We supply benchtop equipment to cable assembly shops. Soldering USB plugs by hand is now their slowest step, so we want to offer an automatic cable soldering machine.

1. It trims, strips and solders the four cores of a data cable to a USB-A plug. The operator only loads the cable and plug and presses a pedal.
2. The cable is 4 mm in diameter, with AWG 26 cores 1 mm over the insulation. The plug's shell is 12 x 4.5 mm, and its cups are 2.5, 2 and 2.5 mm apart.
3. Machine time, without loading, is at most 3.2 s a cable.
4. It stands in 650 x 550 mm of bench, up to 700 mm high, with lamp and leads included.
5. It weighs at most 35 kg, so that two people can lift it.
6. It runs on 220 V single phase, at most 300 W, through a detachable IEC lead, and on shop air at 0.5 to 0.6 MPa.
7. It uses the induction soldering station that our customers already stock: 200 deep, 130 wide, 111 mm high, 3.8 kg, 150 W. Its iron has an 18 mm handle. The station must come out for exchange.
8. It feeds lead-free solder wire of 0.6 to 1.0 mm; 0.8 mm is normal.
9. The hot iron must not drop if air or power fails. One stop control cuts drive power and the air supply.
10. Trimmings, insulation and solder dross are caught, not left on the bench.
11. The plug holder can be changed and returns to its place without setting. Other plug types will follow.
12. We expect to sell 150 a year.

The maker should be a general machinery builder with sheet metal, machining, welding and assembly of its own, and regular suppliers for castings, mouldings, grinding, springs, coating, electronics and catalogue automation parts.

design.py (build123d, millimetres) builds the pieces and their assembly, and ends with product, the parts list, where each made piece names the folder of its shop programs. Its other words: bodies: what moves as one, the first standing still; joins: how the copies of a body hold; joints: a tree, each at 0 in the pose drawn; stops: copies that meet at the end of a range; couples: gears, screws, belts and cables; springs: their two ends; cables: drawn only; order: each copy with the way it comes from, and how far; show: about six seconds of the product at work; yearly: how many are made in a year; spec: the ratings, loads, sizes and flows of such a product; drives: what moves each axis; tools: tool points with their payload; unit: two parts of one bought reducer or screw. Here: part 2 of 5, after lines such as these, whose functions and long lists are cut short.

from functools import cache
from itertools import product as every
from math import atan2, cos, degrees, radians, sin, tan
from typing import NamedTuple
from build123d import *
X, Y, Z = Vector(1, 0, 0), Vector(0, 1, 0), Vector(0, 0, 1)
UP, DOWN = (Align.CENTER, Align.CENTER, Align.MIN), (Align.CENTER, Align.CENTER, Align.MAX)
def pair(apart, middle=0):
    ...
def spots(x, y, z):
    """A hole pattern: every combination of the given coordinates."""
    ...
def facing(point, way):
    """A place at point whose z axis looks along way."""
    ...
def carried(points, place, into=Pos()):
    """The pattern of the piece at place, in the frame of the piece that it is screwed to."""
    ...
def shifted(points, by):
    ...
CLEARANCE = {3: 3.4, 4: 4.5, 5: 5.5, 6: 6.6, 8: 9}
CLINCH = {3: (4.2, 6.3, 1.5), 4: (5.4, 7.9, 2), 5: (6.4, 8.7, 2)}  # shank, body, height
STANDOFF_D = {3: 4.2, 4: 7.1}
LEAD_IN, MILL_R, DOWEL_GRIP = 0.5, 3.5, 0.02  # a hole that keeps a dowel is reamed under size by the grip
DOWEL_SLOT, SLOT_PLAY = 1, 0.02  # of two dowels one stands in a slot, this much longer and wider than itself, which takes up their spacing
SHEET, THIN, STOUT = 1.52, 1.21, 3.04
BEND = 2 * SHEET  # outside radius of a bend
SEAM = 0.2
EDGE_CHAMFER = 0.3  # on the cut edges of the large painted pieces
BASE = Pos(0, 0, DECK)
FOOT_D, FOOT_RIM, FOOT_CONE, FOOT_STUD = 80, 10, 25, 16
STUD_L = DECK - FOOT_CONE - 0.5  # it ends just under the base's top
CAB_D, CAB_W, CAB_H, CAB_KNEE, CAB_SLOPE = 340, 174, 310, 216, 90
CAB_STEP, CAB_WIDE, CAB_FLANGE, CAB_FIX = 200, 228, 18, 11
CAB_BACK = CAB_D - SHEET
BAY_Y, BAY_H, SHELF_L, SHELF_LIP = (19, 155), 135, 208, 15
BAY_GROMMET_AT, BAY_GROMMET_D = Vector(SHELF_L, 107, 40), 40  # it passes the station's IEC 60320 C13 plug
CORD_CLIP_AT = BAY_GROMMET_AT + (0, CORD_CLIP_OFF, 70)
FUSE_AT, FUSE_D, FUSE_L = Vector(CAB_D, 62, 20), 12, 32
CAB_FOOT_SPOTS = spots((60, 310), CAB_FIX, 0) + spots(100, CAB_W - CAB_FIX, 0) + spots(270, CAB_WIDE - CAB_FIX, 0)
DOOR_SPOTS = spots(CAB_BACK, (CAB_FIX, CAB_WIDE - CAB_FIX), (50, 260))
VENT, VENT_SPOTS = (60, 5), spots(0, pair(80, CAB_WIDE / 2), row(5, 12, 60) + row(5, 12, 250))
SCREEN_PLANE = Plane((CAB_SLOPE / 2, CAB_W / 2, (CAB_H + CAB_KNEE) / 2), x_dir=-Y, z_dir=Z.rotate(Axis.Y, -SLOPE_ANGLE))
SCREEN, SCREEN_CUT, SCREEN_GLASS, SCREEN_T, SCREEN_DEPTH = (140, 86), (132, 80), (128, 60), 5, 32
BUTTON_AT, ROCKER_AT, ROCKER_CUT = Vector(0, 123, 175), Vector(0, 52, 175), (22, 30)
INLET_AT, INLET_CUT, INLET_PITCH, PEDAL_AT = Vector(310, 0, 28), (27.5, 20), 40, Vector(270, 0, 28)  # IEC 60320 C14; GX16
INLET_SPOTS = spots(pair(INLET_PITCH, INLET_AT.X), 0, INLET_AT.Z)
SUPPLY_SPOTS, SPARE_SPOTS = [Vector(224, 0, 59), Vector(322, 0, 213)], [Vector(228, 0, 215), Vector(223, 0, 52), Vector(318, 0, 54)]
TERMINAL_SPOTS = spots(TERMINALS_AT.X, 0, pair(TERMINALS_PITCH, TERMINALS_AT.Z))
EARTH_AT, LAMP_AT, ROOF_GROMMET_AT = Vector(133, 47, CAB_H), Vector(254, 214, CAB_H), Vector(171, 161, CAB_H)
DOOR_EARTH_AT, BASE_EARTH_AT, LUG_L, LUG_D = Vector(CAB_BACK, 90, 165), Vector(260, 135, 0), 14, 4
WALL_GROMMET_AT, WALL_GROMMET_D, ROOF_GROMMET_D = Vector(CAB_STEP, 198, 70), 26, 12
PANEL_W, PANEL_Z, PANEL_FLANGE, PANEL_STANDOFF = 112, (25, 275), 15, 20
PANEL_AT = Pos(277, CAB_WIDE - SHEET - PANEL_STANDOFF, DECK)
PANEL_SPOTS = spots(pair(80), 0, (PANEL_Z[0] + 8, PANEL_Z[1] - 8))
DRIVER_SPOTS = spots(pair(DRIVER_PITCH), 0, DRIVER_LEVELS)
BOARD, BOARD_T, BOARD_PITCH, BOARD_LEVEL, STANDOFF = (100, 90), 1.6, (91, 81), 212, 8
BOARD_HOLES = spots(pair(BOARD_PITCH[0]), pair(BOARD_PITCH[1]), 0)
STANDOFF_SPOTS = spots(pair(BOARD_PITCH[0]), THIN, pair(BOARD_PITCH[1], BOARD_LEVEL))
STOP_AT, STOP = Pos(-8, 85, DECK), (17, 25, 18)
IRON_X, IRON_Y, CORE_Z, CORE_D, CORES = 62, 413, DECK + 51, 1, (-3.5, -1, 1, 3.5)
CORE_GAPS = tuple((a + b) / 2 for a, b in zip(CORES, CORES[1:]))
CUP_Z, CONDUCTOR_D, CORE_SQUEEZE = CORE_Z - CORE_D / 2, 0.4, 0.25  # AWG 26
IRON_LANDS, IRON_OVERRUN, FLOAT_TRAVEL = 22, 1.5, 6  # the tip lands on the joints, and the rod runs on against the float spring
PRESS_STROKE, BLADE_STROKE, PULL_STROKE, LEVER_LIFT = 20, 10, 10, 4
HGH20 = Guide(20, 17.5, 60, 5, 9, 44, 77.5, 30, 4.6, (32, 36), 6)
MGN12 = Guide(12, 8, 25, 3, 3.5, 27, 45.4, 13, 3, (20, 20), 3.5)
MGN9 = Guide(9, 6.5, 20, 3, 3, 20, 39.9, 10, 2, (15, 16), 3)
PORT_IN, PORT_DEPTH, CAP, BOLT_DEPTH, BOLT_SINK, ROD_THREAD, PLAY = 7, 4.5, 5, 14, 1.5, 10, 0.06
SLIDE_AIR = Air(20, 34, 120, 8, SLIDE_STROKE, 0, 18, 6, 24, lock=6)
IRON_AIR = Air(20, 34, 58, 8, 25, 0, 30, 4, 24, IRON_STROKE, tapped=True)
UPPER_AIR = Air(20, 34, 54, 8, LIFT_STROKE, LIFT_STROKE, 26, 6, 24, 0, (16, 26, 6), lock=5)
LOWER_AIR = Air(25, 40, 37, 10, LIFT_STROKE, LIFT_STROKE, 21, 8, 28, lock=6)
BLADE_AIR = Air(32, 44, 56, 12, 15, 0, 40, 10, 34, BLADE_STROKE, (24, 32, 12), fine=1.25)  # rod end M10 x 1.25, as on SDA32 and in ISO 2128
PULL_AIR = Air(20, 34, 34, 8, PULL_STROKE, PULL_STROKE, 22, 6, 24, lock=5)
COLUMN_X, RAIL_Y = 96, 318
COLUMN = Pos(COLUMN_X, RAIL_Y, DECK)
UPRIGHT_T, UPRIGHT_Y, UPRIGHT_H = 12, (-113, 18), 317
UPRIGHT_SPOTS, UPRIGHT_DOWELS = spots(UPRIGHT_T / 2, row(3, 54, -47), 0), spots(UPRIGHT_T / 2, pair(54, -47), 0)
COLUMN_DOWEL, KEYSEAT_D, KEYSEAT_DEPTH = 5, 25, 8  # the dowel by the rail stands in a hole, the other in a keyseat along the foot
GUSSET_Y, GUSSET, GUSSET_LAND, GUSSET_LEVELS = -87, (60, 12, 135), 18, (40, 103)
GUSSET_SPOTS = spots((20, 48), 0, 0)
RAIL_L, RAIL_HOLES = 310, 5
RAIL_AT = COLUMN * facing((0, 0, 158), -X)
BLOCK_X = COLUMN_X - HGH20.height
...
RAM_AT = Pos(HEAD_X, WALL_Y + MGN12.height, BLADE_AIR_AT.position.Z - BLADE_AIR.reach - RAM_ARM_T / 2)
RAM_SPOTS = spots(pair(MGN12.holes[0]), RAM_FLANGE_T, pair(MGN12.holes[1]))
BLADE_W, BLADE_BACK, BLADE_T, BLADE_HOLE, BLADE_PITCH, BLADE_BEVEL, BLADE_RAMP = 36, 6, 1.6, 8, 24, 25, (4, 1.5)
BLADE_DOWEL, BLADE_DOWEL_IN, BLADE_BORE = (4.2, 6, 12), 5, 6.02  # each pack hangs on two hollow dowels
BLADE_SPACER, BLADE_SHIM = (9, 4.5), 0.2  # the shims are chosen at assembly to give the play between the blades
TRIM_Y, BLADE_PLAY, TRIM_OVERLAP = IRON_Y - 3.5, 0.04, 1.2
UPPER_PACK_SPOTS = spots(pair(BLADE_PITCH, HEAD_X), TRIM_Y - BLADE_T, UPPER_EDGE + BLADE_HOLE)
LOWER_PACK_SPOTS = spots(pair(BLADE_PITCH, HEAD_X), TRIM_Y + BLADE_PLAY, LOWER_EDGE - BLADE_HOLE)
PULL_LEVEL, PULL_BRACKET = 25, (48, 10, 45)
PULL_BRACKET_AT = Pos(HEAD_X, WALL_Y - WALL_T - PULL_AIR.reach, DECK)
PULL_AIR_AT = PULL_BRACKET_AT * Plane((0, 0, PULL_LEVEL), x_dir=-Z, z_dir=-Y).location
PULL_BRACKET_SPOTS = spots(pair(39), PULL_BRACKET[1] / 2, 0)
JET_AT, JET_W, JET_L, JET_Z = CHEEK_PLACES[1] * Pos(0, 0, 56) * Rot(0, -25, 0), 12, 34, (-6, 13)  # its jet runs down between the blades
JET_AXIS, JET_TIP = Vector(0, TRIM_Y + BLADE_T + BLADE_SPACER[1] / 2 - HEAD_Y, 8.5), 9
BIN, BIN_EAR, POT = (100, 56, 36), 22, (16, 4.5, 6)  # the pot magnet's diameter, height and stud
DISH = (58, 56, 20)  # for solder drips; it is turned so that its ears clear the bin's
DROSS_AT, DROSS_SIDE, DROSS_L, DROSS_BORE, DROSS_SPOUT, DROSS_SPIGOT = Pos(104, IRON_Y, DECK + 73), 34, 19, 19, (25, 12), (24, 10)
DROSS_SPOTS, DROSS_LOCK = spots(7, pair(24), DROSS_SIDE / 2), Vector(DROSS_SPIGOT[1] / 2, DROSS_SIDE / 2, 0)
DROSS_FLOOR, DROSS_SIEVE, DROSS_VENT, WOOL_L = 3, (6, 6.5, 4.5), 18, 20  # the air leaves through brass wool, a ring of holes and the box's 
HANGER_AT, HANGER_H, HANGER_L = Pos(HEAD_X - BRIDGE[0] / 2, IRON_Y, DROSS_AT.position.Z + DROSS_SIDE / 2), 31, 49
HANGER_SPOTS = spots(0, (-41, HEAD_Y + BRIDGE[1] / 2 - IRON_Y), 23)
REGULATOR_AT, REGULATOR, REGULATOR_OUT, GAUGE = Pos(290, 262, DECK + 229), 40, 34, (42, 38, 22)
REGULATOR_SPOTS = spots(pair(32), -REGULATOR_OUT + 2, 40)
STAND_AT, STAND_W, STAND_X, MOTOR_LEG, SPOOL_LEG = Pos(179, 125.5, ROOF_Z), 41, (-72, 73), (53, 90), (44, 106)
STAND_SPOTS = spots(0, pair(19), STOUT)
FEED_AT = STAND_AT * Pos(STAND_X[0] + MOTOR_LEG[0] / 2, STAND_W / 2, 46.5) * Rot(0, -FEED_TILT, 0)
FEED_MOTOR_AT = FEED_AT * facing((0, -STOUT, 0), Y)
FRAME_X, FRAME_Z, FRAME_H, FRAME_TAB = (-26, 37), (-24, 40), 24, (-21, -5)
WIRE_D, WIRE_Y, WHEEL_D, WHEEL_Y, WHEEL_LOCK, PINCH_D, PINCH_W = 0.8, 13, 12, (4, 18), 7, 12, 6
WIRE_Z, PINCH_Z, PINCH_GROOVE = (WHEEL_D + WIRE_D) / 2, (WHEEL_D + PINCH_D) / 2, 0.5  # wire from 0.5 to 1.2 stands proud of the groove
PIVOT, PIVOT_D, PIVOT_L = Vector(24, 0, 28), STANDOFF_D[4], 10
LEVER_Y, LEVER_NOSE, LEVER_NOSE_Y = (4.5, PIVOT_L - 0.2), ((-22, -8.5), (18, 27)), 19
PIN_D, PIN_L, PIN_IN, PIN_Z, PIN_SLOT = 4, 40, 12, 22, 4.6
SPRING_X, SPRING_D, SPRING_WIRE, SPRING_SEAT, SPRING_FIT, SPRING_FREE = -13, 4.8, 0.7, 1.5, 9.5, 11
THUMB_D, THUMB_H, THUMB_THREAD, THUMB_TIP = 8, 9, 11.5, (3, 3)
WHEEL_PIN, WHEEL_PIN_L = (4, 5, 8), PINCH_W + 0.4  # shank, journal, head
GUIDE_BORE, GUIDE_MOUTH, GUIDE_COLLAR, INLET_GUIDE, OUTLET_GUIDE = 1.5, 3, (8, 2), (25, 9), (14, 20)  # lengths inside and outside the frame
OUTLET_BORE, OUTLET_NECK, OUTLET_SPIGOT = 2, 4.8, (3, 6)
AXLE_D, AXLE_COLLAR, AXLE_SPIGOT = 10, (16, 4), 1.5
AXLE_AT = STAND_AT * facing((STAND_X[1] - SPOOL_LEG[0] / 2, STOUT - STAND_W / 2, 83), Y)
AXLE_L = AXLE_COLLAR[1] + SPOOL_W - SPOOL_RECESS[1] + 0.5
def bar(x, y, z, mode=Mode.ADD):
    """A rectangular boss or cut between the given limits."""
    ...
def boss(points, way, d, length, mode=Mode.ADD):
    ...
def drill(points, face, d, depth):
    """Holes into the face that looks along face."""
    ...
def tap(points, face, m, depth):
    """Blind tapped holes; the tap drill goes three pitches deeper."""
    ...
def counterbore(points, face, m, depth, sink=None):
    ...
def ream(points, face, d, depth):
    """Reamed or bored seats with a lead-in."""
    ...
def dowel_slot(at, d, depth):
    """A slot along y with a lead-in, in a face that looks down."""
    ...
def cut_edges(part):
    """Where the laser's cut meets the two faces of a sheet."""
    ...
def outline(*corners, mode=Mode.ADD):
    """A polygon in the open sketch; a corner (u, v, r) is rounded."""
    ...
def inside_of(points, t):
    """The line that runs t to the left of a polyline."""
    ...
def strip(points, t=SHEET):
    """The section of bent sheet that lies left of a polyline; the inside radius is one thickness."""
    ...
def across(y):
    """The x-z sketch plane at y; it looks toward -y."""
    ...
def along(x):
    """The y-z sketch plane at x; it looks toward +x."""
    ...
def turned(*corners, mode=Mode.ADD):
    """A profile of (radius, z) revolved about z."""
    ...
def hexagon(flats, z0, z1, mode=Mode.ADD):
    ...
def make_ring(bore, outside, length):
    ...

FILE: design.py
HOOD_LINE = [(CAB_D, CAB_H), (CAB_SLOPE, CAB_H), (0, CAB_KNEE), (0, 0)]


def wall_outline(back):
    """A side wall up to x = back: it fits inside the hood."""
    top, crown, knee, toe = inside_of(HOOD_LINE, SHEET)
    outline((back, top.Y), (crown.X, crown.Y, SHEET), (knee.X, knee.Y, SHEET), (toe.X, BEND), (back, BEND))


def make_hood(brushed=True):
    """The edges of its rim and of the station's bay are brushed to a chamfer, except where they are welded or stand on the base."""
    with BuildPart() as hood:
        with BuildSketch(Plane.XZ):
            strip(HOOD_LINE)
        extrude(amount=-CAB_W)
        with BuildSketch(Plane.XY.offset(CAB_H)):
            outline((CAB_STEP - BEND, 0), (CAB_D, 0), (CAB_D, CAB_WIDE), (CAB_STEP, CAB_WIDE, BEND), (CAB_STEP, CAB_W, SHEET), (CAB_STEP - BEND, CAB_W))
        extrude(amount=-SHEET)
        bar((0, SHEET), BAY_Y, (0, BAY_H), Mode.SUBTRACT)
        if brushed:
            edges = cut_edges(hood.part)
            outside = edges.filter_by(lambda edge: hood.part.is_inside(edge.center() + EDGE_CHAMFER * (X - Z)))
            bay_and_back = edges.filter_by_position(Axis.Y, *BAY_Y)
            chamfer([edge for edge in edges if edge in outside or edge in bay_and_back], EDGE_CHAMFER)
        bar((0, SHEET), pair(ROCKER_CUT[0], ROCKER_AT.Y), pair(ROCKER_CUT[1], ROCKER_AT.Z), Mode.SUBTRACT)
        with BuildSketch(SCREEN_PLANE):
            RectangleRounded(*SCREEN_CUT, 1)
        extrude(amount=-SHEET, mode=Mode.SUBTRACT)
        drill([BUTTON_AT], -X, 16.2, SHEET)
        drill(shifted(carried(STAND_SPOTS, STAND_AT, BASE), -STOUT * Z), Z, CLINCH[5][0], SHEET)
        drill([EARTH_AT], Z, CLEARANCE[4], SHEET)
        drill([LAMP_AT], Z, 10.3, SHEET)
        drill([ROOF_GROMMET_AT], Z, ROOF_GROMMET_D, SHEET)
    return hood.part


def make_end_wall():
    with BuildPart() as wall:
        with BuildSketch(Plane.XZ):
            wall_outline(CAB_BACK - BEND)
        extrude(amount=-SHEET)
        with BuildSketch(along(SHEET)):
            strip([(0, 2 * BEND), (0, 0), (CAB_FLANGE, 0)])
        extrude(amount=CAB_BACK - BEND - SHEET)
        with BuildSketch(Plane.XY.offset(BEND)):
            strip([(CAB_BACK - 2 * BEND, 0), (CAB_BACK, 0), (CAB_BACK, CAB_FLANGE)])
        extrude(amount=CAB_H - SHEET - BEND)
        drill(CAB_FOOT_SPOTS[:2], -Z, CLINCH[4][0], SHEET)
        drill(DOOR_SPOTS[:2], X, CLINCH[4][0], SHEET)
        bar(pair(INLET_CUT[0], INLET_AT.X), (0, SHEET), pair(INLET_CUT[1], INLET_AT.Z), Mode.SUBTRACT)
        drill(INLET_SPOTS + SUPPLY_SPOTS + SPARE_SPOTS, -Y, CLEARANCE[3], SHEET)
        drill(TERMINAL_SPOTS, -Y, CLEARANCE[4], SHEET)
        drill([PEDAL_AT], -Y, 16.2, SHEET)
    return wall.part


def make_inner_wall():
    with BuildPart() as wall:
        with BuildSketch(across(CAB_W)):
            wall_outline(CAB_STEP - BEND)
        extrude(amount=SHEET)
        with BuildSketch(Plane.XY.offset(BEND)):
            strip([(CAB_BACK, CAB_WIDE - CAB_FLANGE), (CAB_BACK, CAB_WIDE), (CAB_STEP, CAB_WIDE), (CAB_STEP, CAB_W), (CAB_STEP - 2 * BEND, CAB_W)])
        extrude(amount=CAB_H - SHEET - BEND)
        for y, start, end in ((CAB_W, SHEET, CAB_STEP - CAB_FLANGE), (CAB_WIDE, CAB_STEP + CAB_FLANGE, CAB_BACK - CAB_FLANGE)):
            with BuildSketch(along(start)):
                strip([(y - CAB_FLANGE, 0), (y, 0), (y, 2 * BEND)])
            extrude(amount=end - start)
        drill(CAB_FOOT_SPOTS[2:], -Z, CLINCH[4][0], SHEET)
        drill(DOOR_SPOTS[2:], X, CLINCH[4][0], SHEET)
        drill(shifted(carried(REGULATOR_SPOTS, REGULATOR_AT, BASE), -2 * Y), Y, CLINCH[4][0], SHEET)
        drill(shifted(carried(PANEL_SPOTS, PANEL_AT, BASE), PANEL_STANDOFF * Y), -Y, CLEARANCE[4], SHEET)
        drill([WALL_GROMMET_AT], -X, WALL_GROMMET_D, SHEET)
    return wall.part


def make_bay_shelf():
    """Spot welded between the walls; it shuts the bay off from the live parts"""
    with BuildPart() as shelf:
        with BuildSketch(along(SHEET)):
            strip([(CAB_W - SHEET, -SHELF_LIP), (CAB_W - SHEET, SHEET), (SHEET, SHEET), (SHEET, -SHELF_LIP)])
        extrude(amount=SHELF_L - 2 * BEND - SHEET)
        with BuildSketch(across(SHEET + BEND)):
            strip([(SHELF_L, SHEET + SEAM - BAY_H), (SHELF_L, SHEET), (SHELF_L - 3 * BEND, SHEET)])
        extrude(amount=2 * (SHEET + BEND) - CAB_W)
        drill([BAY_GROMMET_AT - BAY_H * Z], X, BAY_GROMMET_D, SHEET)
        drill([CORD_CLIP_AT - BAY_H * Z], X, CLINCH[4][0], SHEET)
    return shelf.part


def make_door(brushed=True):
    """The service cover; the edges of its rim and vents are brushed to a chamfer"""
    with BuildPart() as door:
        with BuildSketch(Plane.YZ):
            outline((0, SEAM, 1), (CAB_WIDE, SEAM, 1), (CAB_WIDE, CAB_H - SHEET - SEAM, 1), (0, CAB_H - SHEET - SEAM, 1))
            with Locations(*((p.Y, p.Z) for p in VENT_SPOTS)):
                SlotOverall(*VENT, mode=Mode.SUBTRACT)
        extrude(amount=SHEET)
        if brushed:
            chamfer(door.faces().filter_by(Plane.YZ).edges(), EDGE_CHAMFER)
        drill(shifted([*DOOR_SPOTS, DOOR_EARTH_AT], -CAB_BACK * X), -X, CLEARANCE[4], SHEET)
        drill([FUSE_AT - CAB_BACK * X], X, FUSE_D + 0.2, SHEET)
    return door.part


def make_component_plate():
    """A channel on four standoffs; it carries the drivers and the interface board"""
    half = PANEL_W / 2
    with BuildPart() as plate:
        with BuildSketch(Plane.XY.offset(PANEL_Z[0])):
            strip([(-half, PANEL_FLANGE), (-half, 0), (half, 0), (half, PANEL_FLANGE)], THIN)
        extrude(amount=PANEL_Z[1] - PANEL_Z[0])
        drill(PANEL_SPOTS, -Y, STANDOFF_D[4], THIN)
        drill(shifted(DRIVER_SPOTS, THIN * Y) + STANDOFF_SPOTS, Y, CLINCH[3][0], THIN)
    return plate.part


def make_interface_board():
    """Stop relays, fuses, valve diodes and plugs"""
    with BuildPart() as board:
        with BuildSketch():
            Rectangle(*BOARD)
        extrude(amount=BOARD_T)
        drill(BOARD_HOLES, -Z, 3.2, BOARD_T)
    return board.part


def make_station_stop():
    with BuildPart() as stop:
        Box(*STOP, align=UP)
        chamfer(stop.edges().filter_by(Axis.Z), 1)
        counterbore([STOP[2] * Z], Z, 4, STOP[2])
    return stop.part


# ======== Soldering column


def make_upright():
    with BuildPart() as plate:
        with BuildSketch(Plane.YZ):
            outline((UPRIGHT_Y[0], 0), (UPRIGHT_Y[1], 0), (UPRIGHT_Y[1], UPRIGHT_H, 3), (UPRIGHT_Y[0], UPRIGHT_H, 3))
        extrude(amount=UPRIGHT_T)
        drill(carried(HGH20.rail_spots(RAIL_HOLES), RAIL_AT, COLUMN), -X, HGH20.screw, UPRIGHT_T)
        drill(carried([(COLUMN_X - AIR_X) * X], EYE_AT, COLUMN), -X, EYE_BORE, UPRIGHT_T)
        drill(carried(LIFT_HEAD_SPOTS, LIFT_HEAD_AT, COLUMN), -X, CLEARANCE[5], UPRIGHT_T)
        counterbore(spots(0, GUSSET_Y, GUSSET_LEVELS), -X, 5, UPRIGHT_T)
        tap(UPRIGHT_SPOTS, -Z, 6, 13)
        drill(UPRIGHT_DOWELS[1:], -Z, COLUMN_DOWEL, 12)
        with Locations(facing(UPRIGHT_DOWELS[0] + (KEYSEAT_DEPTH - KEYSEAT_D / 2) * Z, X)):
            Cylinder(KEYSEAT_D / 2, COLUMN_DOWEL + SLOT_PLAY, mode=Mode.SUBTRACT)
    return plate.part


def make_gusset():
    """Braces the upright from behind"""
    foot, t, high = GUSSET
    with BuildPart() as gusset:
        with BuildSketch(Plane.XZ):
            outline((0, 0), (foot, 0), (foot, GUSSET_LAND + 6), (GUSSET_LAND, high), (0, high))
        extrude(amount=t / 2, both=True)
        tap(spots(0, 0, GUSSET_LEVELS), -X, 5, 11)
        tap(GUSSET_SPOTS, -Z, 6, 13)
    return gusset.part


def make_slide_plate():
    (y0, y1), (z0, z1), (leg_w, leg_z) = SLIDE_Y, SLIDE_SPAN, SLIDE_LEG
    with BuildPart() as plate:
        with BuildSketch(Plane.YZ):
            outline((y0, z0, 2), (y1 - leg_w, z0, MILL_R), (y1 - leg_w, leg_z, 2), (y1, leg_z), (y1, z1), (y0, z1))
            with Locations(*((p.Y, p.Z + SLIDE_SLOT / 2) for p in SLIDE_SPOTS)):
                SlotCenterToCenter(SLIDE_SLOT, CLEARANCE[5], rotation=90, mode=Mode.SUBTRACT)
        extrude(amount=-SLIDE_T)
        tap(SLIDE_TOP_SPOTS, Z, 4, 8)
        tap(carried(MGN9.rail_spots(IRON_RAIL_HOLES), IRON_RAIL_AT, SLIDE_AT), Y, MGN9.screw, 6)
    return plate.part


def make_top_plate():
    half, (wing_x, wing_y0, wing_y1), (notch_x, notch_y) = SLIDE_AIR.side / 2, TOP_WING, TOP_NOTCH
    y0, y1 = SLIDE_AIR_Y - RAIL_Y - half, IRON_AIR_Y - RAIL_Y + half
    with BuildPart() as plate:
        with BuildSketch():
            outline((-half, y0, 1), (half, y0, 1), (half, -notch_y), (notch_x, -notch_y, MILL_R), (notch_x, notch_y, MILL_R), (half, notch_y), (half, y1, 1),
                    (-half, y1, MILL_R), (-half, wing_y1), (wing_x, wing_y1, 1), (wing_x, wing_y0, 1), (-half, wing_y0, MILL_R))
        extrude(amount=TOP_T)
        for air, place in ((SLIDE_AIR, SLIDE_AIR_AT), (IRON_AIR, IRON_AIR_AT)):
            drill(carried([Vector()], place, TOP_AT), Z, 13, TOP_T)
            drill(carried(air.bolt_spots(), place, TOP_AT), Z, CLEARANCE[air.bolt], TOP_T)
        counterbore(shifted(carried(SLIDE_TOP_SPOTS, SLIDE_AT, TOP_AT), TOP_T * Z), Z, 4, TOP_T)
        drill(shifted(carried(ARM_SPOTS, ARM_AT, TOP_AT), -ARM_T * Z), Z, 4, TOP_T)
    return plate.part


def make_eye_spacer():
    with BuildPart() as spacer:
        Cylinder(SPACER_D / 2, SPACER_L, align=UP)
        chamfer(spacer.edges().filter_by(GeomType.CIRCLE), LEAD_IN)
        Hole(EYE_BORE / 2 + 0.1)
    return spacer.part


def make_iron_bracket():
    reach, under_rod = IRON_Y - BRACKET_Y, Vector(AIR_X - IRON_X, IRON_AIR_Y - BRACKET_Y, BRACKET_TOP)
    with BuildPart() as bracket:
        bar(pair(BRACKET_W), (0, BRACKET_T), (-BRACKET_DROP, BRACKET_TOP))
        bar(pair(BRACKET_W), (0, reach - CLAMP_SLIT / 2), (BRACKET_TOP - CLAMP_H, BRACKET_TOP))
        drill([Vector(0, reach, BRACKET_TOP)], Z, HANDLE_D, CLAMP_H)
        drill([under_rod], Z, CLEARANCE[FLOAT_SCREW[0]], CLAMP_H)
        drill([under_rod], Z, FLOAT_BORE, FLOAT_FIT - FLOAT_TRAVEL)
        drill(BRACKET_SPOTS, Y, CLEARANCE[3], BRACKET_T)
        tap(spots(pair(CLAMP_PITCH), reach - CLAMP_SLIT / 2, BRACKET_TOP - CLAMP_H / 2), Y, 3, 7)
    return bracket.part


def make_float_spring():
    """Seven working coils, drawn as their envelope"""
    return make_ring(FLOAT_D - 2 * FLOAT_WIRE, FLOAT_D, FLOAT_FIT)


def make_iron_cap():
    with BuildPart() as cap:
        bar(pair(BRACKET_W), (CLAMP_SLIT / 2, CAP_L), pair(CLAMP_H))
        fillet(cap.edges().filter_by(Axis.Z).group_by(Axis.Y)[-1], 1)
        Hole(HANDLE_D / 2)
        counterbore(CAP_SPOTS, Y, 3, CAP_L)
    return cap.part


def make_nozzle_arm():
    with BuildPart() as arm:
        bar(ARM_X, (-ARM_L, -POST_W / 2), (0, ARM_T))
        bar((0, ARM_X[1]), pair(POST_W), (-ARM_DROP, ARM_T))
        drill(ARM_SPOTS, Z, CLEARANCE[4], ARM_T)
        tap(shifted(POST_SPOTS, Vector(POST_T, 0, ARM_T)), -X, 4, 9.5)
    return arm.part


def make_nozzle_post():
    with BuildPart() as post:
        bar((-POST_T, 0), pair(POST_W), (-POST_L, 0))
        drill(POST_SPOTS, -X, CLEARANCE[4], POST_T)
        drill(POST_HOLDER_SPOTS, -X, 4, POST_T)
        drill(POST_LEG_SPOTS, -Y, 4, POST_W)
    return post.part


def make_nozzle_holder():
    with BuildPart() as holder:
        bar((-HOLDER_T, 0), pair(POST_W), (0, HOLDER_H))
        bar((0, POST_T), pair(POST_W), (0, HOLDER_FOOT))
        with BuildSketch(Plane.YZ):
            with Locations((0, sum(HOLDER_SLOT) / 2)):
                SlotCenterToCenter(HOLDER_SLOT[1] - HOLDER_SLOT[0], CLEARANCE[4], rotation=90)
        extrude(amount=-HOLDER_T, mode=Mode.SUBTRACT)
        drill(spots(-HOLDER_T, 0, NOZZLE_LEVELS), -X, NOZZLE_D + 0.1, HOLDER_T + POST_T)
        drill(NOZZLE_LOCK_SPOTS, Y, 3, POST_W / 2)
    return holder.part


def make_nozzle():
    """The cone at its inlet is wider than the feed tube's bore, and leads the wire in."""
    r, (mouth_d, angle) = NOZZLE_D / 2 - NOZZLE_WALL, NOZZLE_MOUTH
    with BuildPart() as tube:
        Cylinder(NOZZLE_D / 2, NOZZLE_L, align=UP)
        Hole(r)
        Cone(mouth_d / 2, r, (mouth_d / 2 - r) / tan(radians(angle / 2)), align=UP, mode=Mode.SUBTRACT)
    return tube.part


def make_comb_leg():
    foot_x, foot_h = LEG_FOOT
    with BuildPart() as leg:
        with BuildSketch(Plane.XZ):
            outline((-POST_T, 0), (foot_x, 0), (foot_x, foot_h, 2), (0, foot_h, 5), (0, LEG_H), (-POST_T, LEG_H))
        extrude(amount=LEG_T)
        with BuildSketch(Plane.XZ):
            outline((2, 0), (foot_x, 0), (foot_x, foot_h - 2), (2, foot_h - 2))
        extrude(amount=-LEG_PAD)
        counterbore(shifted(carried(POST_LEG_SPOTS, POST_AT, LEG_AT), -LEG_T * Y), -Y, 4, LEG_T)
        tap(shifted(carried(FINGER_SPOTS, FINGER_AT, LEG_AT), -FINGER_T * Y), Y, 3, 7)
    return leg.part


def make_comb_arm():
    """Comes down over the insulated cores just behind the plug, and sets each over its cup; the Vs meet between the cores."""
    root, (half, nose_h), (reach, vee, flat), r = POST_X + 1 - IRON_X, FINGER_NOSE, FINGER_TEETH, FINGER_SLOT / 2
    tips = (2 * CORES[0] - CORE_GAPS[0], *CORE_GAPS, 2 * CORES[-1] - CORE_GAPS[-1])
    with BuildPart() as arm:
        with BuildSketch(Plane.XZ):
            outline((root, LEG_RISE, 1), (root + LEG_FOOT[0], LEG_RISE, 2), (-half, -reach, 1), (half, -reach, 1), (half, nose_h, 2), (-half, nose_h, 2),
                    (root + LEG_FOOT[0], FINGER_H, 2), (root, FINGER_H, 1))
            for x, left, right in zip(CORES, tips, tips[1:]):
                outline((left + flat / 2, -reach), (right - flat / 2, -reach), (x + r, vee - reach), (x + r, 0), (x - r, 0), (x - r, vee - reach), mode=Mode.SUBTRACT)
            with Locations(*((x, 0) for x in CORES)):
                Circle(r, mode=Mode.SUBTRACT)
        extrude(amount=-FINGER_T)
        drill(FINGER_SPOTS, Y, CLEARANCE[3], FINGER_T)
    return arm.part


# ======== Nest lift


def make_lift_head():
    with BuildPart() as head:
        bar((-LIFT_HEAD_W / 2, COLUMN_X - LIFT_X), pair(LIFT_HEAD_W), (0, LIFT_HEAD_T))
        Hole(UPPER_AIR.nut[0] / 2 + 2)
        counterbore(UPPER_AIR.bolt_spots(LIFT_HEAD_T), Z, UPPER_AIR.bolt, LIFT_HEAD_T)
        tap(LIFT_HEAD_SPOTS, X, 5, 10)
    return head.part


def make_lift_bracket():
    foot, (rib_out, rib_t, rib_land) = LIFT_Z - LIFT_BLOCK_Z, RIB
    with BuildPart() as bracket:
        bar((-LIFT_T, 0), pair(HGH20.block_w), (foot, LIFT_TOP))
        with BuildSketch(Plane.XZ):
            outline((-LIFT_T, foot), (-LIFT_T, LIFT_TOP), (-LIFT_T - 4, LIFT_TOP), (-LIFT_T - rib_out, foot + rib_land), (-LIFT_T - rib_out, foot))
        extrude(amount=rib_t / 2, both=True)
        counterbore(LIFT_SPOTS, -X, 5, LIFT_T)
        tap(LIFT_FOOT_SPOTS, -Z, 5, 9.5)
        ream(LIFT_FOOT_DOWELS[1:], -Z, LIFT_DOWEL, LIFT_DOWEL_DEPTH)
        dowel_slot(LIFT_FOOT_DOWELS[0], LIFT_DOWEL, LIFT_DOWEL_DEPTH)
    return bracket.part


def make_nest_arm():
    (x0, x1), (neck0, neck1) = NEST_ARM_X, NEST_ARM_NECK
    y0, y1, nest_x = LIFT_Y - RAIL_Y - LOWER_AIR.side / 2 - 3, NEST_Y + NEST[1] / 2 - RAIL_Y, IRON_X + NEST[0] / 2 - BLOCK_X
    with BuildPart() as arm:
        with BuildSketch():
            outline((x0, y0, 2), (x1, y0, 2), (x1, neck0, 2), (0, neck0, MILL_R), (0, neck1, MILL_R), (nest_x, neck1, 2), (nest_x, y1, 2), (x0, y1, 2))
        extrude(amount=NEST_ARM_T)
        bottom = -NEST_ARM_T * Z
        counterbore(shifted(carried(LOWER_AIR.bolt_spots(LOWER_AIR.length), LOWER_AIR_AT, NEST_ARM_AT), bottom), -Z, LOWER_AIR.bolt, NEST_ARM_T)
        counterbore(shifted(carried(NEST_BLOCK_SPOTS, NEST_BLOCK_AT, NEST_ARM_AT), bottom), -Z, 4, NEST_ARM_T)
        counterbore(shifted(carried(LIFT_FOOT_SPOTS, LIFT_AT, NEST_ARM_AT), bottom), -Z, 5, NEST_ARM_T)
        ream(carried(LIFT_FOOT_DOWELS, LIFT_AT, NEST_ARM_AT), Z, LIFT_DOWEL - DOWEL_GRIP, NEST_ARM_T)
    return arm.part


def make_nest_block():
    with BuildPart() as block:
        Box(*NEST, NEST_BLOCK_H, align=UP)
        fillet(block.edges().filter_by(Axis.Z), 2)
        drill(NEST_BLOCK_SPOTS, -Z, 4, NEST_BLOCK_H)
        drill(shifted(NEST_SPOTS, (NEST_BLOCK_H - NEST_H) * Z), Z, 3, NEST_BLOCK_H)
        ream(shifted(NEST_DOWELS, NEST_BLOCK_H * Z), Z, 3 - DOWEL_GRIP, NEST_BLOCK_H)
    return block.part


def make_plug_nest():
    """The change part for USB-A: the shell lies on a magnet between an end wall, two cheeks and two lips; the tail's end is open to the solder nozzle."""
    (front, back), floor, ends = pair(POCKET[1], MAGNET_AT.Y), MAGNET_AT.Z, pair(NEST[1])
    with BuildPart() as nest:
        Box(*NEST, NEST_H, align=UP)
        fillet(nest.edges().filter_by(Axis.Z), 2)
        for width, span in ((POCKET[0], (front, back)), (NEST[0], (front, front + POCKET_RELIEF)), (NEST[0], (back - POCKET_RELIEF, back)), (POCKET_LIP[0], (back, ends[1])),
                            (NEST[0], (back + POCKET_LIP[1], ends[1]))):
            bar(pair(width), span, (floor, NEST_H), Mode.SUBTRACT)
        chamfer(nest.edges().group_by(Axis.Z)[-1], POCKET_RIM)
        counterbore(NEST_SPOTS, Z, 3, NEST_H)
        ream(NEST_DOWELS, -Z, 3, floor)
        drill([MAGNET_AT], Z, MAGNET[0] + 0.1, MAGNET[1])
    return nest.part

# ======== Carriage axis


def end_block(t):
    """What both end blocks have: shaft seats with set screws, and the screws from the base."""
    Box(t, AXIS_W, END_H, align=UP)
    for side in (-1, 1):
        ream(shifted(SHAFT_SPOTS, side * t / 2 * X), side * X, SHAFT_D, t)
        drill([Vector(0, side * AXIS_W / 2, AXIS_H - SHAFT_DROP)], side * Y, 4, (AXIS_W - SHAFT_APART) / 2)
    drill([Vector(t / 2, 0, AXIS_H)], X, SHOULDER_D, t)
    tap(END_SPOTS, -Z, 5, 8.5)


def make_front_block():
    with BuildPart() as block:
        end_block(FRONT_T)
        ream([Vector(FRONT_T / 2, 0, AXIS_H)], X, BEARING[1], BEARING[2] + BEARING_FLOAT)
    return block.part


def make_bearing_block():
    with BuildPart() as block:
        end_block(REAR_T)
        ream([Vector(REAR_T / 2, 0, AXIS_H)], X, BEARING[1], 2 * BEARING[2] - BEARING_NIP)
        tap(shifted(carried(RETAINER_SPOTS, RETAINER_AT, REAR_AT), -BEARING_NIP * X), X, 3, 7.5)
    return block.part


def make_bearing_retainer():
    """Clamps the outer rings"""
    with BuildPart() as plate:
        with BuildSketch(Plane.YZ):
            RectangleRounded(*RETAINER, 4)
            Circle(SHOULDER_D / 2, mode=Mode.SUBTRACT)
        extrude(amount=SHEET)
        drill(RETAINER_SPOTS, -X, CLEARANCE[3], SHEET)
    return plate.part


def make_motor_block():
    """NEMA 17 face"""
    with BuildPart() as block:
        Box(*MOTOR_BLOCK, align=UP)
        ream(carried([Vector()], CARRIAGE_MOTOR_AT, MOTOR_BLOCK_AT), X, NEMA_PILOT, MOTOR_BLOCK[0])
        drill(carried(NEMA_SPOTS, CARRIAGE_MOTOR_AT, MOTOR_BLOCK_AT), X, CLEARANCE[3], MOTOR_BLOCK[0])
        tap(MOTOR_BLOCK_SPOTS, -Z, 4, 8.5)
    return block.part


def make_sensor_bracket():
    """Holds the home sensor beside the carriage's path"""
    w, foot, high = SENSOR_BRACKET
    with BuildPart() as bracket:
        with BuildSketch(Plane.YZ):
            strip([(0, high), (0, 0), (foot, 0)])
        extrude(amount=w / 2, both=True)
        drill([AXIS_H * Z], -Y, 8.2, SHEET)
        drill(SENSOR_SPOTS, Z, CLEARANCE[4], SHEET)
    return bracket.part


def make_carriage_block():
    with BuildPart() as block:
        Box(CARRIAGE_L, AXIS_W, CARRIAGE_H)
        for side in (-1, 1):
            ream(spots(side * CARRIAGE_L / 2, pair(SHAFT_APART), -SHAFT_DROP), side * X, BUSH[0], CARRIAGE_L)
            tap(spots(side * CARRIAGE_L / 2, pair(SHAFT_APART), KEEPER_Z), side * X, 4, 6.5)
        ream([CARRIAGE_L / 2 * X], X, NUT_D, CARRIAGE_L)
        tap(NUT_SPOTS, X, 4, 9)
        tap(shifted(TABLE_SPOTS, (CARRIAGE_H / 2 - TABLE_T) * Z), Z, 5, 9)
        ream(shifted(TABLE_DOWELS, CARRIAGE_H / 2 * Z), Z, TABLE_DOWEL - DOWEL_GRIP, 8)
    return block.part


def make_carriage_plate():
    with BuildPart() as plate:
        Box(AXIS_W, AXIS_W, TABLE_T, align=UP)
        chamfer(plate.edges().filter_by(Axis.Z), 2)
        counterbore(TABLE_SPOTS, Z, 5, TABLE_T)
        ream(TABLE_DOWELS[:1], -Z, TABLE_DOWEL, TABLE_T)
        dowel_slot(TABLE_DOWELS[1], TABLE_DOWEL, TABLE_T)
        top = carried(ANVIL_SPOTS, ANVIL_AT, TABLE_AT) + carried(CLAMP_AIR_SPOTS, CLAMP_AIR_AT, TABLE_AT)
        drill([Vector(p.X, p.Y, TABLE_T) for p in top], Z, 3, TABLE_T)
        tap(shifted(carried(COMB_SPOTS, COMB_AT, TABLE_AT), COMB[1] * Y), -Y, 3, 7)
        tap(TABLE_EDGE_SPOTS, -X, 3, 5)
    return plate.part


def make_core_comb():
    land, (tooth_t, tooth_h, teeth_w) = CUP_Z - TABLE_Z + TABLE_T, COMB_TOOTH
    top = land + tooth_h
    with BuildPart() as comb:
        bar(pair(COMB[0]), (-COMB[1], 0), (0, land))
        bar(pair(teeth_w), (-COMB[1], tooth_t - COMB[1]), (land, top))
        for x in CORES:
            bar(pair(COMB_SLOT, x), (-COMB[1], 0), (land, top), Mode.SUBTRACT)
        with BuildSketch(Plane.XZ):
            for x in CORES:
                outline((x, top - COMB_VEE), (x + COMB_MOUTH[0] / 2, top), (x - COMB_MOUTH[0] / 2, top))
        extrude(amount=COMB[1], mode=Mode.SUBTRACT)
        counterbore(COMB_SPOTS, -Y, 3, COMB[1])
    return comb.part


def make_cable_stop():
    (t, w, sole), (post_w, high) = ANVIL, ANVIL_POST
    with BuildPart() as stop:
        bar((-t, 0), pair(w), (0, high))
        bar((-t, 0), pair(w - 2 * post_w), (sole, high), Mode.SUBTRACT)
        drill(ANVIL_SPOTS, Z, CLEARANCE[3], sole)
    return stop.part


def make_cable_jaw():
    with BuildPart() as jaw:
        with BuildSketch(Plane.YZ):
            RectangleRounded(JAW[1], JAW[2], 3)
        extrude(amount=JAW[0])
        drill([Vector()], -X, CLAMP_ROD, JAW[0])
    return jaw.part


# ======== Stripping head


def make_head_cheek():
    with BuildPart() as cheek:
        bar(pair(CHEEK[0]), (-CHEEK[1], 0), (0, CHEEK[2]))
        tap(CHEEK_SPOTS, -Z, 5, 12)
        tap([Vector(0, 0, p.Z) for p in carried(BRIDGE_SPOTS[:2], BRIDGE_AT, BASE)], Y, 4, 8)
        tap(carried([Vector()], JET_AT, CHEEK_PLACES[1]), Y, 4, 12)
        drill(carried(HANGER_SPOTS[:1], HANGER_AT, CHEEK_PLACES[0]), -X, 4, CHEEK[0])
    return cheek.part


def make_head_bridge():
    with BuildPart() as bridge:
        bar(pair(BRIDGE[0]), (0, BRIDGE[1]), (0, BRIDGE[2]))
        counterbore(BRIDGE_SPOTS, Y, 4, BRIDGE[1])
        drill(shifted(carried(PRESS_AIR_SPOTS, PRESS_AIR_AT, BRIDGE_AT), -PRESS_AIR[1] * Y), Y, 4, BRIDGE[1])
        tap(carried(HANGER_SPOTS[1:], HANGER_AT, BRIDGE_AT), -X, 4, 10)
    return bridge.part


def make_press_shoe():
    front = PRESS_PLATE[1] / 2
    with BuildPart() as shoe:
        bar(pair(SHOE[0]), pair(PRESS_PLATE[1]), (-SHOE[1], 0))
        bar(pair(PRESSER[0]), (front - SHOE_LIP[0], front), (-SHOE_LIP[1], 0))
        drill(SHOE_SPOTS, -Z, CLEARANCE[4], SHOE[1])
        drill(shifted(carried(PRESSER_SPOTS, PRESSER_AT, SHOE_AT), -PRESSER[1] * Y), Y, 3, SHOE_LIP[0])
    return shoe.part


def make_core_presser():
    w, t = PRESSER
    with BuildPart() as presser:
        with BuildSketch(Plane.XZ):
            outline((-w / 2, 0, 1), (-w / 2, -PRESSER_H, 2), (w / 2, -PRESSER_H, 2), (w / 2, 0, 1))
            with Locations((0, 7 - PRESSER_H)):
                SlotOverall(COMB_TOOTH[2] + 4, 3.5, mode=Mode.SUBTRACT)  # a window on the cores
        extrude(amount=-t)
        drill(PRESSER_SPOTS, Y, CLEARANCE[3], t)
    return presser.part


def blade_seats(points, depth):
    """For each hollow dowel a reamed seat, with the screw's thread below it."""
    ream(points, Y, BLADE_DOWEL[1] - DOWEL_GRIP, BLADE_DOWEL_IN + 1)
    drill(points, Y, 4, depth)


def make_blade_bed():
    """The trimmed ends drop through the chute between its two posts"""
    back, seats = WALL_Y - BED_AT.position.Y, carried(shifted(LOWER_PACK_SPOTS, -BLADE_SHIM * Y), Pos(), BED_AT)
    front, (left, right), (_, deep, corner) = seats[0].Y, pair(BED_CHUTE[0]), BED_CHUTE
    with BuildPart() as bed:
        bar(pair(FRAME_W), (back, front), (0, BED_T))
        bar(pair(FRAME_W), (front - BED_POST[0], front), (0, BED_POST[1]))
        with BuildSketch():
            outline((left, front - deep, corner), (right, front - deep, corner), (right, front), (left, front))
        extrude(amount=BED_POST[1], mode=Mode.SUBTRACT)
        counterbore(MGN12.block_spots(BED_T), Z, 3, BED_T, BED_SINK)
        tap(shifted(carried(WALL_SPOTS, WALL_AT, BED_AT), WALL_T * Y), -Y, 5, 13)
        blade_seats(seats, BED_POST[0])
    return bed.part


def make_blade_wall():
    """The back of the blades' C-frame"""
    with BuildPart() as wall:
        bar(pair(FRAME_W), (-WALL_T, 0), (0, WALL_H))
        counterbore(WALL_SPOTS, -Y, 5, WALL_T)
        drill([Vector(0, -WALL_T, PULL_LEVEL - MGN12.height)], -Y, PULL_AIR.thread, WALL_T)
        tap(carried(MGN12.rail_spots(MINI_RAIL_HOLES), BLADE_RAIL_AT, WALL_AT), Y, MGN12.screw, 7.5)
        tap(WALL_TOP_SPOTS, Z, 5, 11.5)
    return wall.part


def make_blade_roof():
    """Carries the blade cylinder"""
    with BuildPart() as roof:
        bar(pair(ROOF_W), (-WALL_T, BLADE_AIR_OUT + BLADE_AIR.side / 2), (0, ROOF_T))
        counterbore(shifted(WALL_TOP_SPOTS, (ROOF_T - WALL_H) * Z), Z, 5, ROOF_T)
        drill([BLADE_AIR_OUT * Y], -Z, BLADE_AIR.rod + 2, ROOF_T)
        drill(carried(BLADE_AIR.bolt_spots(), BLADE_AIR_AT, ROOF_AT), Z, CLEARANCE[BLADE_AIR.bolt], ROOF_T)
    return roof.part


def make_blade_ram():
    seats = carried(UPPER_PACK_SPOTS, Pos(), RAM_AT)
    with BuildPart() as ram:
        bar(pair(RAM[0]), (0, RAM_FLANGE_T), pair(RAM[1]))
        bar(pair(RAM[0]), (0, seats[0].Y), pair(RAM_ARM_T))
        drill(RAM_SPOTS, Y, CLEARANCE[3], RAM_FLANGE_T)
        drill([Vector(0, BLADE_AIR_OUT - MGN12.height, RAM_ARM_T / 2)], Z, BLADE_AIR.thread, RAM_ARM_T)
        blade_seats(seats, 14)
        tap(seats, Y, 4, 14)
    return ram.part


def make_blade(reach=BLADE_HOLE):
    """The edge lies on the x axis and the flat back on z = 0; it is ground to its reach from the two dowel holes, and the cores ride up a ramp at each end."""
    half, h, (ramp_l, ramp_h) = BLADE_W / 2, reach + BLADE_BACK, BLADE_RAMP
    with BuildPart() as blade:
        with BuildSketch(Plane.YZ):
            outline((0, 0), (h, 0), (h, BLADE_T), (BLADE_T / tan(radians(BLADE_BEVEL)), BLADE_T))
        extrude(amount=half, both=True)
        with BuildSketch():
            for side in (-1, 1):
                outline(*[(side * (half - ramp_l), 0), (side * half, 0), (side * half, ramp_h)][::side])
        extrude(amount=BLADE_T, mode=Mode.SUBTRACT)
        drill(spots(pair(BLADE_PITCH), reach, 0), -Z, BLADE_BORE, BLADE_T)
    return blade.part


def make_trim_blade():
    """The upper trimming blade is longer, so that it shears past the lower one"""
    return make_blade(BLADE_HOLE + TRIM_OVERLAP)


def make_blade_spacer():
    """Two in a pack set the strip length; the insulation drops out between them"""
    with BuildPart() as spacer:
        Cylinder(BLADE_SPACER[0] / 2, BLADE_SPACER[1], align=UP)
        chamfer(spacer.edges().filter_by(GeomType.CIRCLE), 0.2)
        Hole(BLADE_DOWEL[1] / 2 + 0.05)
    return spacer.part


def make_pull_bracket():
    """Holds the cylinder that draws the insulation off"""
    w, t, high = PULL_BRACKET
    with BuildPart() as bracket:
        bar(pair(w), (0, t), (0, high))
        drill([PULL_LEVEL * Z], -Y, PULL_AIR.rod + 6, t)
        counterbore(carried(PULL_AIR.bolt_spots(-t), PULL_AIR_AT, PULL_BRACKET_AT), Y, PULL_AIR.bolt, t)
        tap(PULL_BRACKET_SPOTS, -Z, 4, 8)
    return bracket.part


def make_jet_block():
    """Aims the nozzle that blows the insulation out from between the blades"""
    with BuildPart() as block:
        bar(pair(JET_W), (0, JET_L), JET_Z)
        counterbore([JET_L * Y], Y, 4, JET_L)
        drill([JET_AXIS + JET_W / 2 * X], X, NOZZLE_D + 0.1, JET_W)
        drill([Vector(0, JET_L, JET_AXIS.Z)], Y, 3, JET_L - JET_AXIS.Y)
    return block.part


def make_scrap_bin(size=BIN):
    """Hangs under the stripper's window by its ears, on two magnets"""
    w, l, h = size
    with BuildPart() as box:
        with BuildSketch(Plane.XZ):
            strip([(-w / 2 - BIN_EAR, h - SHEET), (-w / 2, h - SHEET), (-w / 2, 0), (w / 2, 0), (w / 2, h - SHEET), (w / 2 + BIN_EAR, h - SHEET)])
        extrude(amount=l / 2 - BEND, both=True)
        with BuildSketch(Plane.YZ):
            strip([(-l / 2, h), (-l / 2, 0), (l / 2, 0), (l / 2, h)])
        extrude(amount=w / 2 - BEND, both=True)
        for side in (-1, 1):
            bar(pair(w), (side * l / 2, side * (l / 2 - SHEET)), (BEND, h))
            bar((side * w / 2, side * (w / 2 - SHEET)), pair(l - 2 * SHEET - 2 * SEAM), (BEND, h - 2 * BEND))
    return box.part


def make_solder_dish():
    """Hangs under the iron's window in the same way"""
    return make_scrap_bin(DISH)


def make_dross_hanger():
    half = DROSS_SIDE / 2
    with BuildPart() as hanger:
        with BuildSketch(Plane.XZ):
            strip([(DROSS_AT.position.X - HANGER_AT.position.X, 0), (0, 0), (0, 2 * BEND)])
        extrude(amount=half, both=True)
        with BuildSketch(Plane.YZ):
            outline((half, BEND), (half, 12), (0, 12, 2), (0, HANGER_H, 3), (-HANGER_L, HANGER_H, 3), (-HANGER_L, BEND, 3))
        extrude(amount=-SHEET)
        drill(HANGER_SPOTS, X, CLEARANCE[4], SHEET)
        drill(carried(DROSS_SPOTS, DROSS_AT, HANGER_AT), -Z, CLEARANCE[4], SHEET)
    return hanger.part


def make_dross_box():
    with BuildPart() as box:
        bar((0, DROSS_L), pair(DROSS_SIDE), pair(DROSS_SIDE))
        ream([Vector()], -X, DROSS_SPIGOT[0], DROSS_L - 3)
        drill([DROSS_L * X], X, DROSS_VENT, DROSS_L)
        tap(DROSS_SPOTS, Z, 4, 6)
        drill([DROSS_LOCK], Y, 4, DROSS_SIDE / 2)
    return box.part


def make_dross_cup():
    """Catches what the air nozzle blows off the tip; it pulls out to be emptied."""
    with BuildPart() as cup:
        bar((-DROSS_L, 0), pair(DROSS_SIDE), pair(DROSS_SIDE))
        chamfer(cup.edges().filter_by(Axis.X), 6)
        boss([-DROSS_L * X], -X, *DROSS_SPOUT)
        boss([Vector()], X, DROSS_SPIGOT[0] - PLAY, DROSS_SPIGOT[1])
        drill([(DROSS_SPIGOT[1] - DROSS_FLOOR) * X], X, DROSS_BORE, DROSS_SPIGOT[1] + DROSS_L + DROSS_SPOUT[1])
        count, radius, d = DROSS_SIEVE
        sieve = [Vector(), *((radius * Y).rotate(Axis.X, 360 * k / count) for k in range(count))]
        drill(shifted(sieve, DROSS_SPIGOT[1] * X), X, d, DROSS_FLOOR)
    return cup.part


# ======== Solder feeder


def make_feeder_stand():
    half, bend, (x0, x1) = STAND_W / 2, 2 * STOUT, STAND_X
    with BuildPart() as stand:
        bar(STAND_X, pair(STAND_W - 2 * bend), (0, STOUT))
        with BuildSketch():
            RectangleRounded(26, STAND_W, 2)
        extrude(amount=STOUT)
        for side, start, (w, high) in ((1, x0, MOTOR_LEG), (-1, x1 - SPOOL_LEG[0], SPOOL_LEG)):
            with BuildSketch(along(start)):
                strip([(0, 0), (side * half, 0), (side * half, 2 * bend)][::side], STOUT)
            extrude(amount=w)
            with BuildSketch(across(side * half)):
                outline((start, bend), (start + w, bend), (start + w, high, 5), (start, high, 5))
            extrude(amount=side * STOUT)
        drill(STAND_SPOTS, Z, CLEARANCE[5], STOUT)
        drill(carried([Vector()], FEED_MOTOR_AT, STAND_AT), -Y, NEMA_PILOT + 0.3, STOUT)
        drill(carried(NEMA_SPOTS, FEED_MOTOR_AT, STAND_AT), -Y, CLEARANCE[3], STOUT)
        drill(carried([Vector()], AXLE_AT, STAND_AT), Y, AXLE_D + 0.2, STOUT)
    return stand.part


def make_spool_axle():
    r, (collar_d, collar_l) = AXLE_D / 2, AXLE_COLLAR
    with BuildPart() as axle:
        turned((0, -AXLE_SPIGOT), (r - LEAD_IN, -AXLE_SPIGOT), (r, LEAD_IN - AXLE_SPIGOT), (r, 0), (collar_d / 2, 0), (collar_d / 2, collar_l), (r, collar_l),
               (r, AXLE_L - LEAD_IN), (r - LEAD_IN, AXLE_L), (0, AXLE_L))
        tap([AXLE_L * Z], Z, 6, 11)
    return axle.part


def make_feed_frame():
    (x0, x1), (z0, z1) = FRAME_X, FRAME_Z
    with BuildPart() as frame:
        with BuildSketch(Plane.XY.offset(z0)):
            strip([(x0, FRAME_H), (x0, 0), (x1, 0), (x1, FRAME_H)])
        extrude(amount=z1 - z0 - BEND)
        with BuildSketch(along(FRAME_TAB[0])):
            strip([(0, z1 - 2 * BEND), (0, z1), (FRAME_H - 2, z1)][::-1])
        extrude(amount=FRAME_TAB[1] - FRAME_TAB[0])
        drill([Vector()], -Y, WHEEL_D + 4, SHEET)
        drill(carried(shifted(NEMA_SPOTS, STOUT * Z), FEED_MOTOR_AT, FEED_AT), -Y, CLEARANCE[3], SHEET)
        drill([PIVOT], -Y, PIVOT_D, SHEET)
        drill([Vector(SPRING_X, WIRE_Y, z1)], Z, CLINCH[5][0], SHEET)
        for x, face in ((x0, -X), (x1, X)):
            drill([Vector(x, WIRE_Y, WIRE_Z)], face, 6.2, SHEET)
            drill(spots(x, FRAME_H - 5, (z0 + 5, z1 - BEND - 5)), face, 2.5, SHEET)
        with BuildSketch(along(x0)):
            lift = (PIVOT.X - x0) * tan(radians(LEVER_LIFT))
            with Locations((WIRE_Y, PIN_Z + (lift - (PIN_SLOT - PIN_D) / 2 - 1) / 2)):
                SlotCenterToCenter(lift - (PIN_SLOT - PIN_D) / 2 + 1, PIN_SLOT, rotation=90)
        extrude(amount=SHEET, mode=Mode.SUBTRACT)
    return frame.part


def make_feed_wheel():
    """Knurled where the wire runs; the set screw bears on the motor shaft's flat."""
    with BuildPart() as wheel:
        Cylinder(WHEEL_D / 2, WHEEL_Y[1] - WHEEL_Y[0], align=UP)
        chamfer(wheel.edges().filter_by(GeomType.CIRCLE), LEAD_IN)
        Hole(NEMA_SHAFT[0] / 2)
        drill([Vector(WHEEL_D / 2, 0, WHEEL_LOCK - WHEEL_Y[0])], X, 3, WHEEL_D / 2)
    return wheel.part


def make_pinch_wheel():
    with BuildPart() as wheel:
        Cylinder(PINCH_D / 2, PINCH_W)
        chamfer(wheel.edges().filter_by(GeomType.CIRCLE), LEAD_IN)
        with BuildSketch(Plane.XZ):
            outline((PINCH_D / 2 - PINCH_GROOVE, 0), (PINCH_D / 2, -PINCH_GROOVE), (PINCH_D / 2, PINCH_GROOVE))
        revolve(axis=Axis.Z, mode=Mode.SUBTRACT)
        Hole(WHEEL_PIN[1] / 2)
    return wheel.part


def make_wheel_pin():
    """Its knurled shank is pressed into the lever, 0.03 tight; the wheel runs on it with 0.05 of play."""
    shank, journal, head, length = WHEEL_PIN[0] / 2 + 0.015, WHEEL_PIN[1] / 2 - 0.025, WHEEL_PIN[2] / 2, LEVER_Y[1] - LEVER_Y[0]
    with BuildPart() as pin:
        turned((0, -length), (shank - 0.3, -length), (shank, 0.3 - length), (shank, 0), (journal, 0), (journal, WHEEL_PIN_L), (head, WHEEL_PIN_L),
               (head, WHEEL_PIN_L + 1.5), (head - LEAD_IN, WHEEL_PIN_L + 2), (0, WHEEL_PIN_L + 2))
    return pin.part


def make_feed_lever():
    (y0, y1), ((x0, x1), (z0, z1)) = LEVER_Y, LEVER_NOSE
    with BuildPart() as lever:
        with BuildSketch(across(y0)):
            outline((x0, z0), (-5, z0, MILL_R), (-5, PINCH_Z - 5, 4.5), (4, PINCH_Z - 5, 4.5), (PIVOT.X + 6.5, PIVOT.Z - 5, 5), (PIVOT.X + 6.5, PIVOT.Z + 6.5, 6),
                    (PIVOT.X - 6, PIVOT.Z + 6.5, 6), (4, z1, 6), (x0, z1))
        extrude(amount=y0 - y1)
        bar((x0, x1), (y0, LEVER_NOSE_Y), (z0, z1))
        boss([PIVOT + y0 * Y], -Y, 11, y0 - SHEET)
        drill([PIVOT + y1 * Y], Y, PIVOT_D + 0.1, y1)
        drill([Vector(0, y1, PINCH_Z)], Y, WHEEL_PIN[0], y1 - y0)
        drill([Vector(x0, WIRE_Y, PIN_Z)], -X, PIN_D - DOWEL_GRIP, x1 - x0)
        drill([Vector(SPRING_X, WIRE_Y, z1)], Z, SPRING_D + 0.4, SPRING_SEAT)
    return lever.part


def make_feed_spring():
    """Six working coils, drawn as their envelope"""
    return make_ring(SPRING_D - 2 * SPRING_WIRE, SPRING_D, SPRING_FIT)


def make_thumb_screw():
    """M5; it sets the spring, which its tip guides."""
    tip_r, tip_l, top = THUMB_TIP[0] / 2, THUMB_TIP[1], THUMB_THREAD + THUMB_H
    with BuildPart() as screw:
        turned((0, -tip_l), (tip_r - 0.3, -tip_l), (tip_r, 0.3 - tip_l), (tip_r, 0), (2.5, 0), (2.5, THUMB_THREAD), (THUMB_D / 2, THUMB_THREAD),
               (THUMB_D / 2, top - LEAD_IN), (THUMB_D / 2 - LEAD_IN, top), (0, top))
    return screw.part


def wire_guide(inside, tail, bore):
    """The collar bears on the frame at z = 0, the nose points at the wheels, and an M6 nut holds the tail."""
    collar_r, collar_l = GUIDE_COLLAR[0] / 2, GUIDE_COLLAR[1]
    turned((0, tail[0][1]), *tail, (3, 0), (collar_r, 0), (collar_r, collar_l), (3, collar_l), (3, inside - 8), (1.6, inside), (0, inside))
    drill([inside * Z], Z, bore, inside - tail[0][1])


def make_inlet_guide():
    inside, outside = INLET_GUIDE
    with BuildPart() as guide:
        wire_guide(inside, [(2.4, -outside), (3, 0.6 - outside)], GUIDE_BORE)
        drill([-outside * Z], -Z, GUIDE_MOUTH, inside + outside - 11)
    return guide.part


def make_outlet_guide():
    """The 4 x 2.5 feed tube is pushed over its spigot."""
    (inside, outside), neck_r, spigot_r = OUTLET_GUIDE, OUTLET_NECK / 2, OUTLET_SPIGOT[0] / 2
    root = OUTLET_SPIGOT[1] - outside
    with BuildPart() as guide:
        wire_guide(inside, [(spigot_r - 0.2, -outside), (spigot_r, 0.4 - outside), (spigot_r, root), (neck_r, root), (neck_r, -9.6), (3, -9)], OUTLET_BORE)
    return guide.part


# ======== Bought units, drawn by their outsides


def make_levelling_foot():
    with BuildPart() as foot:
        turned((0, 0), (FOOT_D / 2, 0, 2), (FOOT_D / 2, FOOT_RIM, 1), (21, FOOT_CONE, 2), (0, FOOT_CONE))
    return foot.part


def make_foot_stud():
    with BuildPart() as stud:
        Cylinder(17, 2, align=UP)
        hexagon(24, 2, 12)
        Cylinder(FOOT_STUD / 2, STUD_L, align=UP)
    return stud.part


def rail_section(guide, play=0):
    w, h, waist = guide.rail_w / 2 + play, guide.rail_h, guide.rail_w / 10
    right = [(w, 0), (w, 0.4 * h), (w - waist, 0.5 * h + play), (w - waist, 0.7 * h - play), (w, 0.8 * h - play), (w, h + play)]
    outline(*right, *((-u, v) for u, v in reversed(right)))


@cache
def make_rail(guide, length, holes):
    with BuildPart() as rail:
        with BuildSketch(Plane.XZ):
            rail_section(guide)
        extrude(amount=length / 2, both=True)
        top = guide.rail_spots(holes, guide.rail_h)
        drill(top, Z, CLEARANCE[guide.screw], guide.rail_h)
        drill(top, Z, {3: 6, 5: 9.5}[guide.screw], guide.rail_h - guide.seat)
    return rail.part


def block_body(guide, half_l, step=0):
    with BuildSketch(Plane.XZ) as section:
        half = guide.block_w / 2 - step
        outline((-half, guide.gap), (half, guide.gap), (half, guide.height - step, 1), (-half, guide.height - step, 1))
    extrude(section.sketch, half_l, both=True)


def rail_way(guide):
    with BuildSketch(Plane.XZ) as section:
        rail_section(guide, PLAY)
    extrude(section.sketch, guide.block_l, both=True, mode=Mode.SUBTRACT)


@cache
def make_ball_block(guide, wiper=0):
    with BuildPart() as block:
        block_body(guide, guide.block_l / 2 - wiper, 0.5)
        block_body(guide, 0.34 * guide.block_l)
        rail_way(guide)
        drill(guide.block_spots(guide.height), Z, guide.screw, guide.tap)
    return block.part


WIPER = 4


def make_block_wiper():
    with BuildPart() as wiper:
        block_body(HGH20, WIPER / 2, 0.5)
        rail_way(HGH20)
    return wiper.part


REED, REED_GROOVE = 22, 4
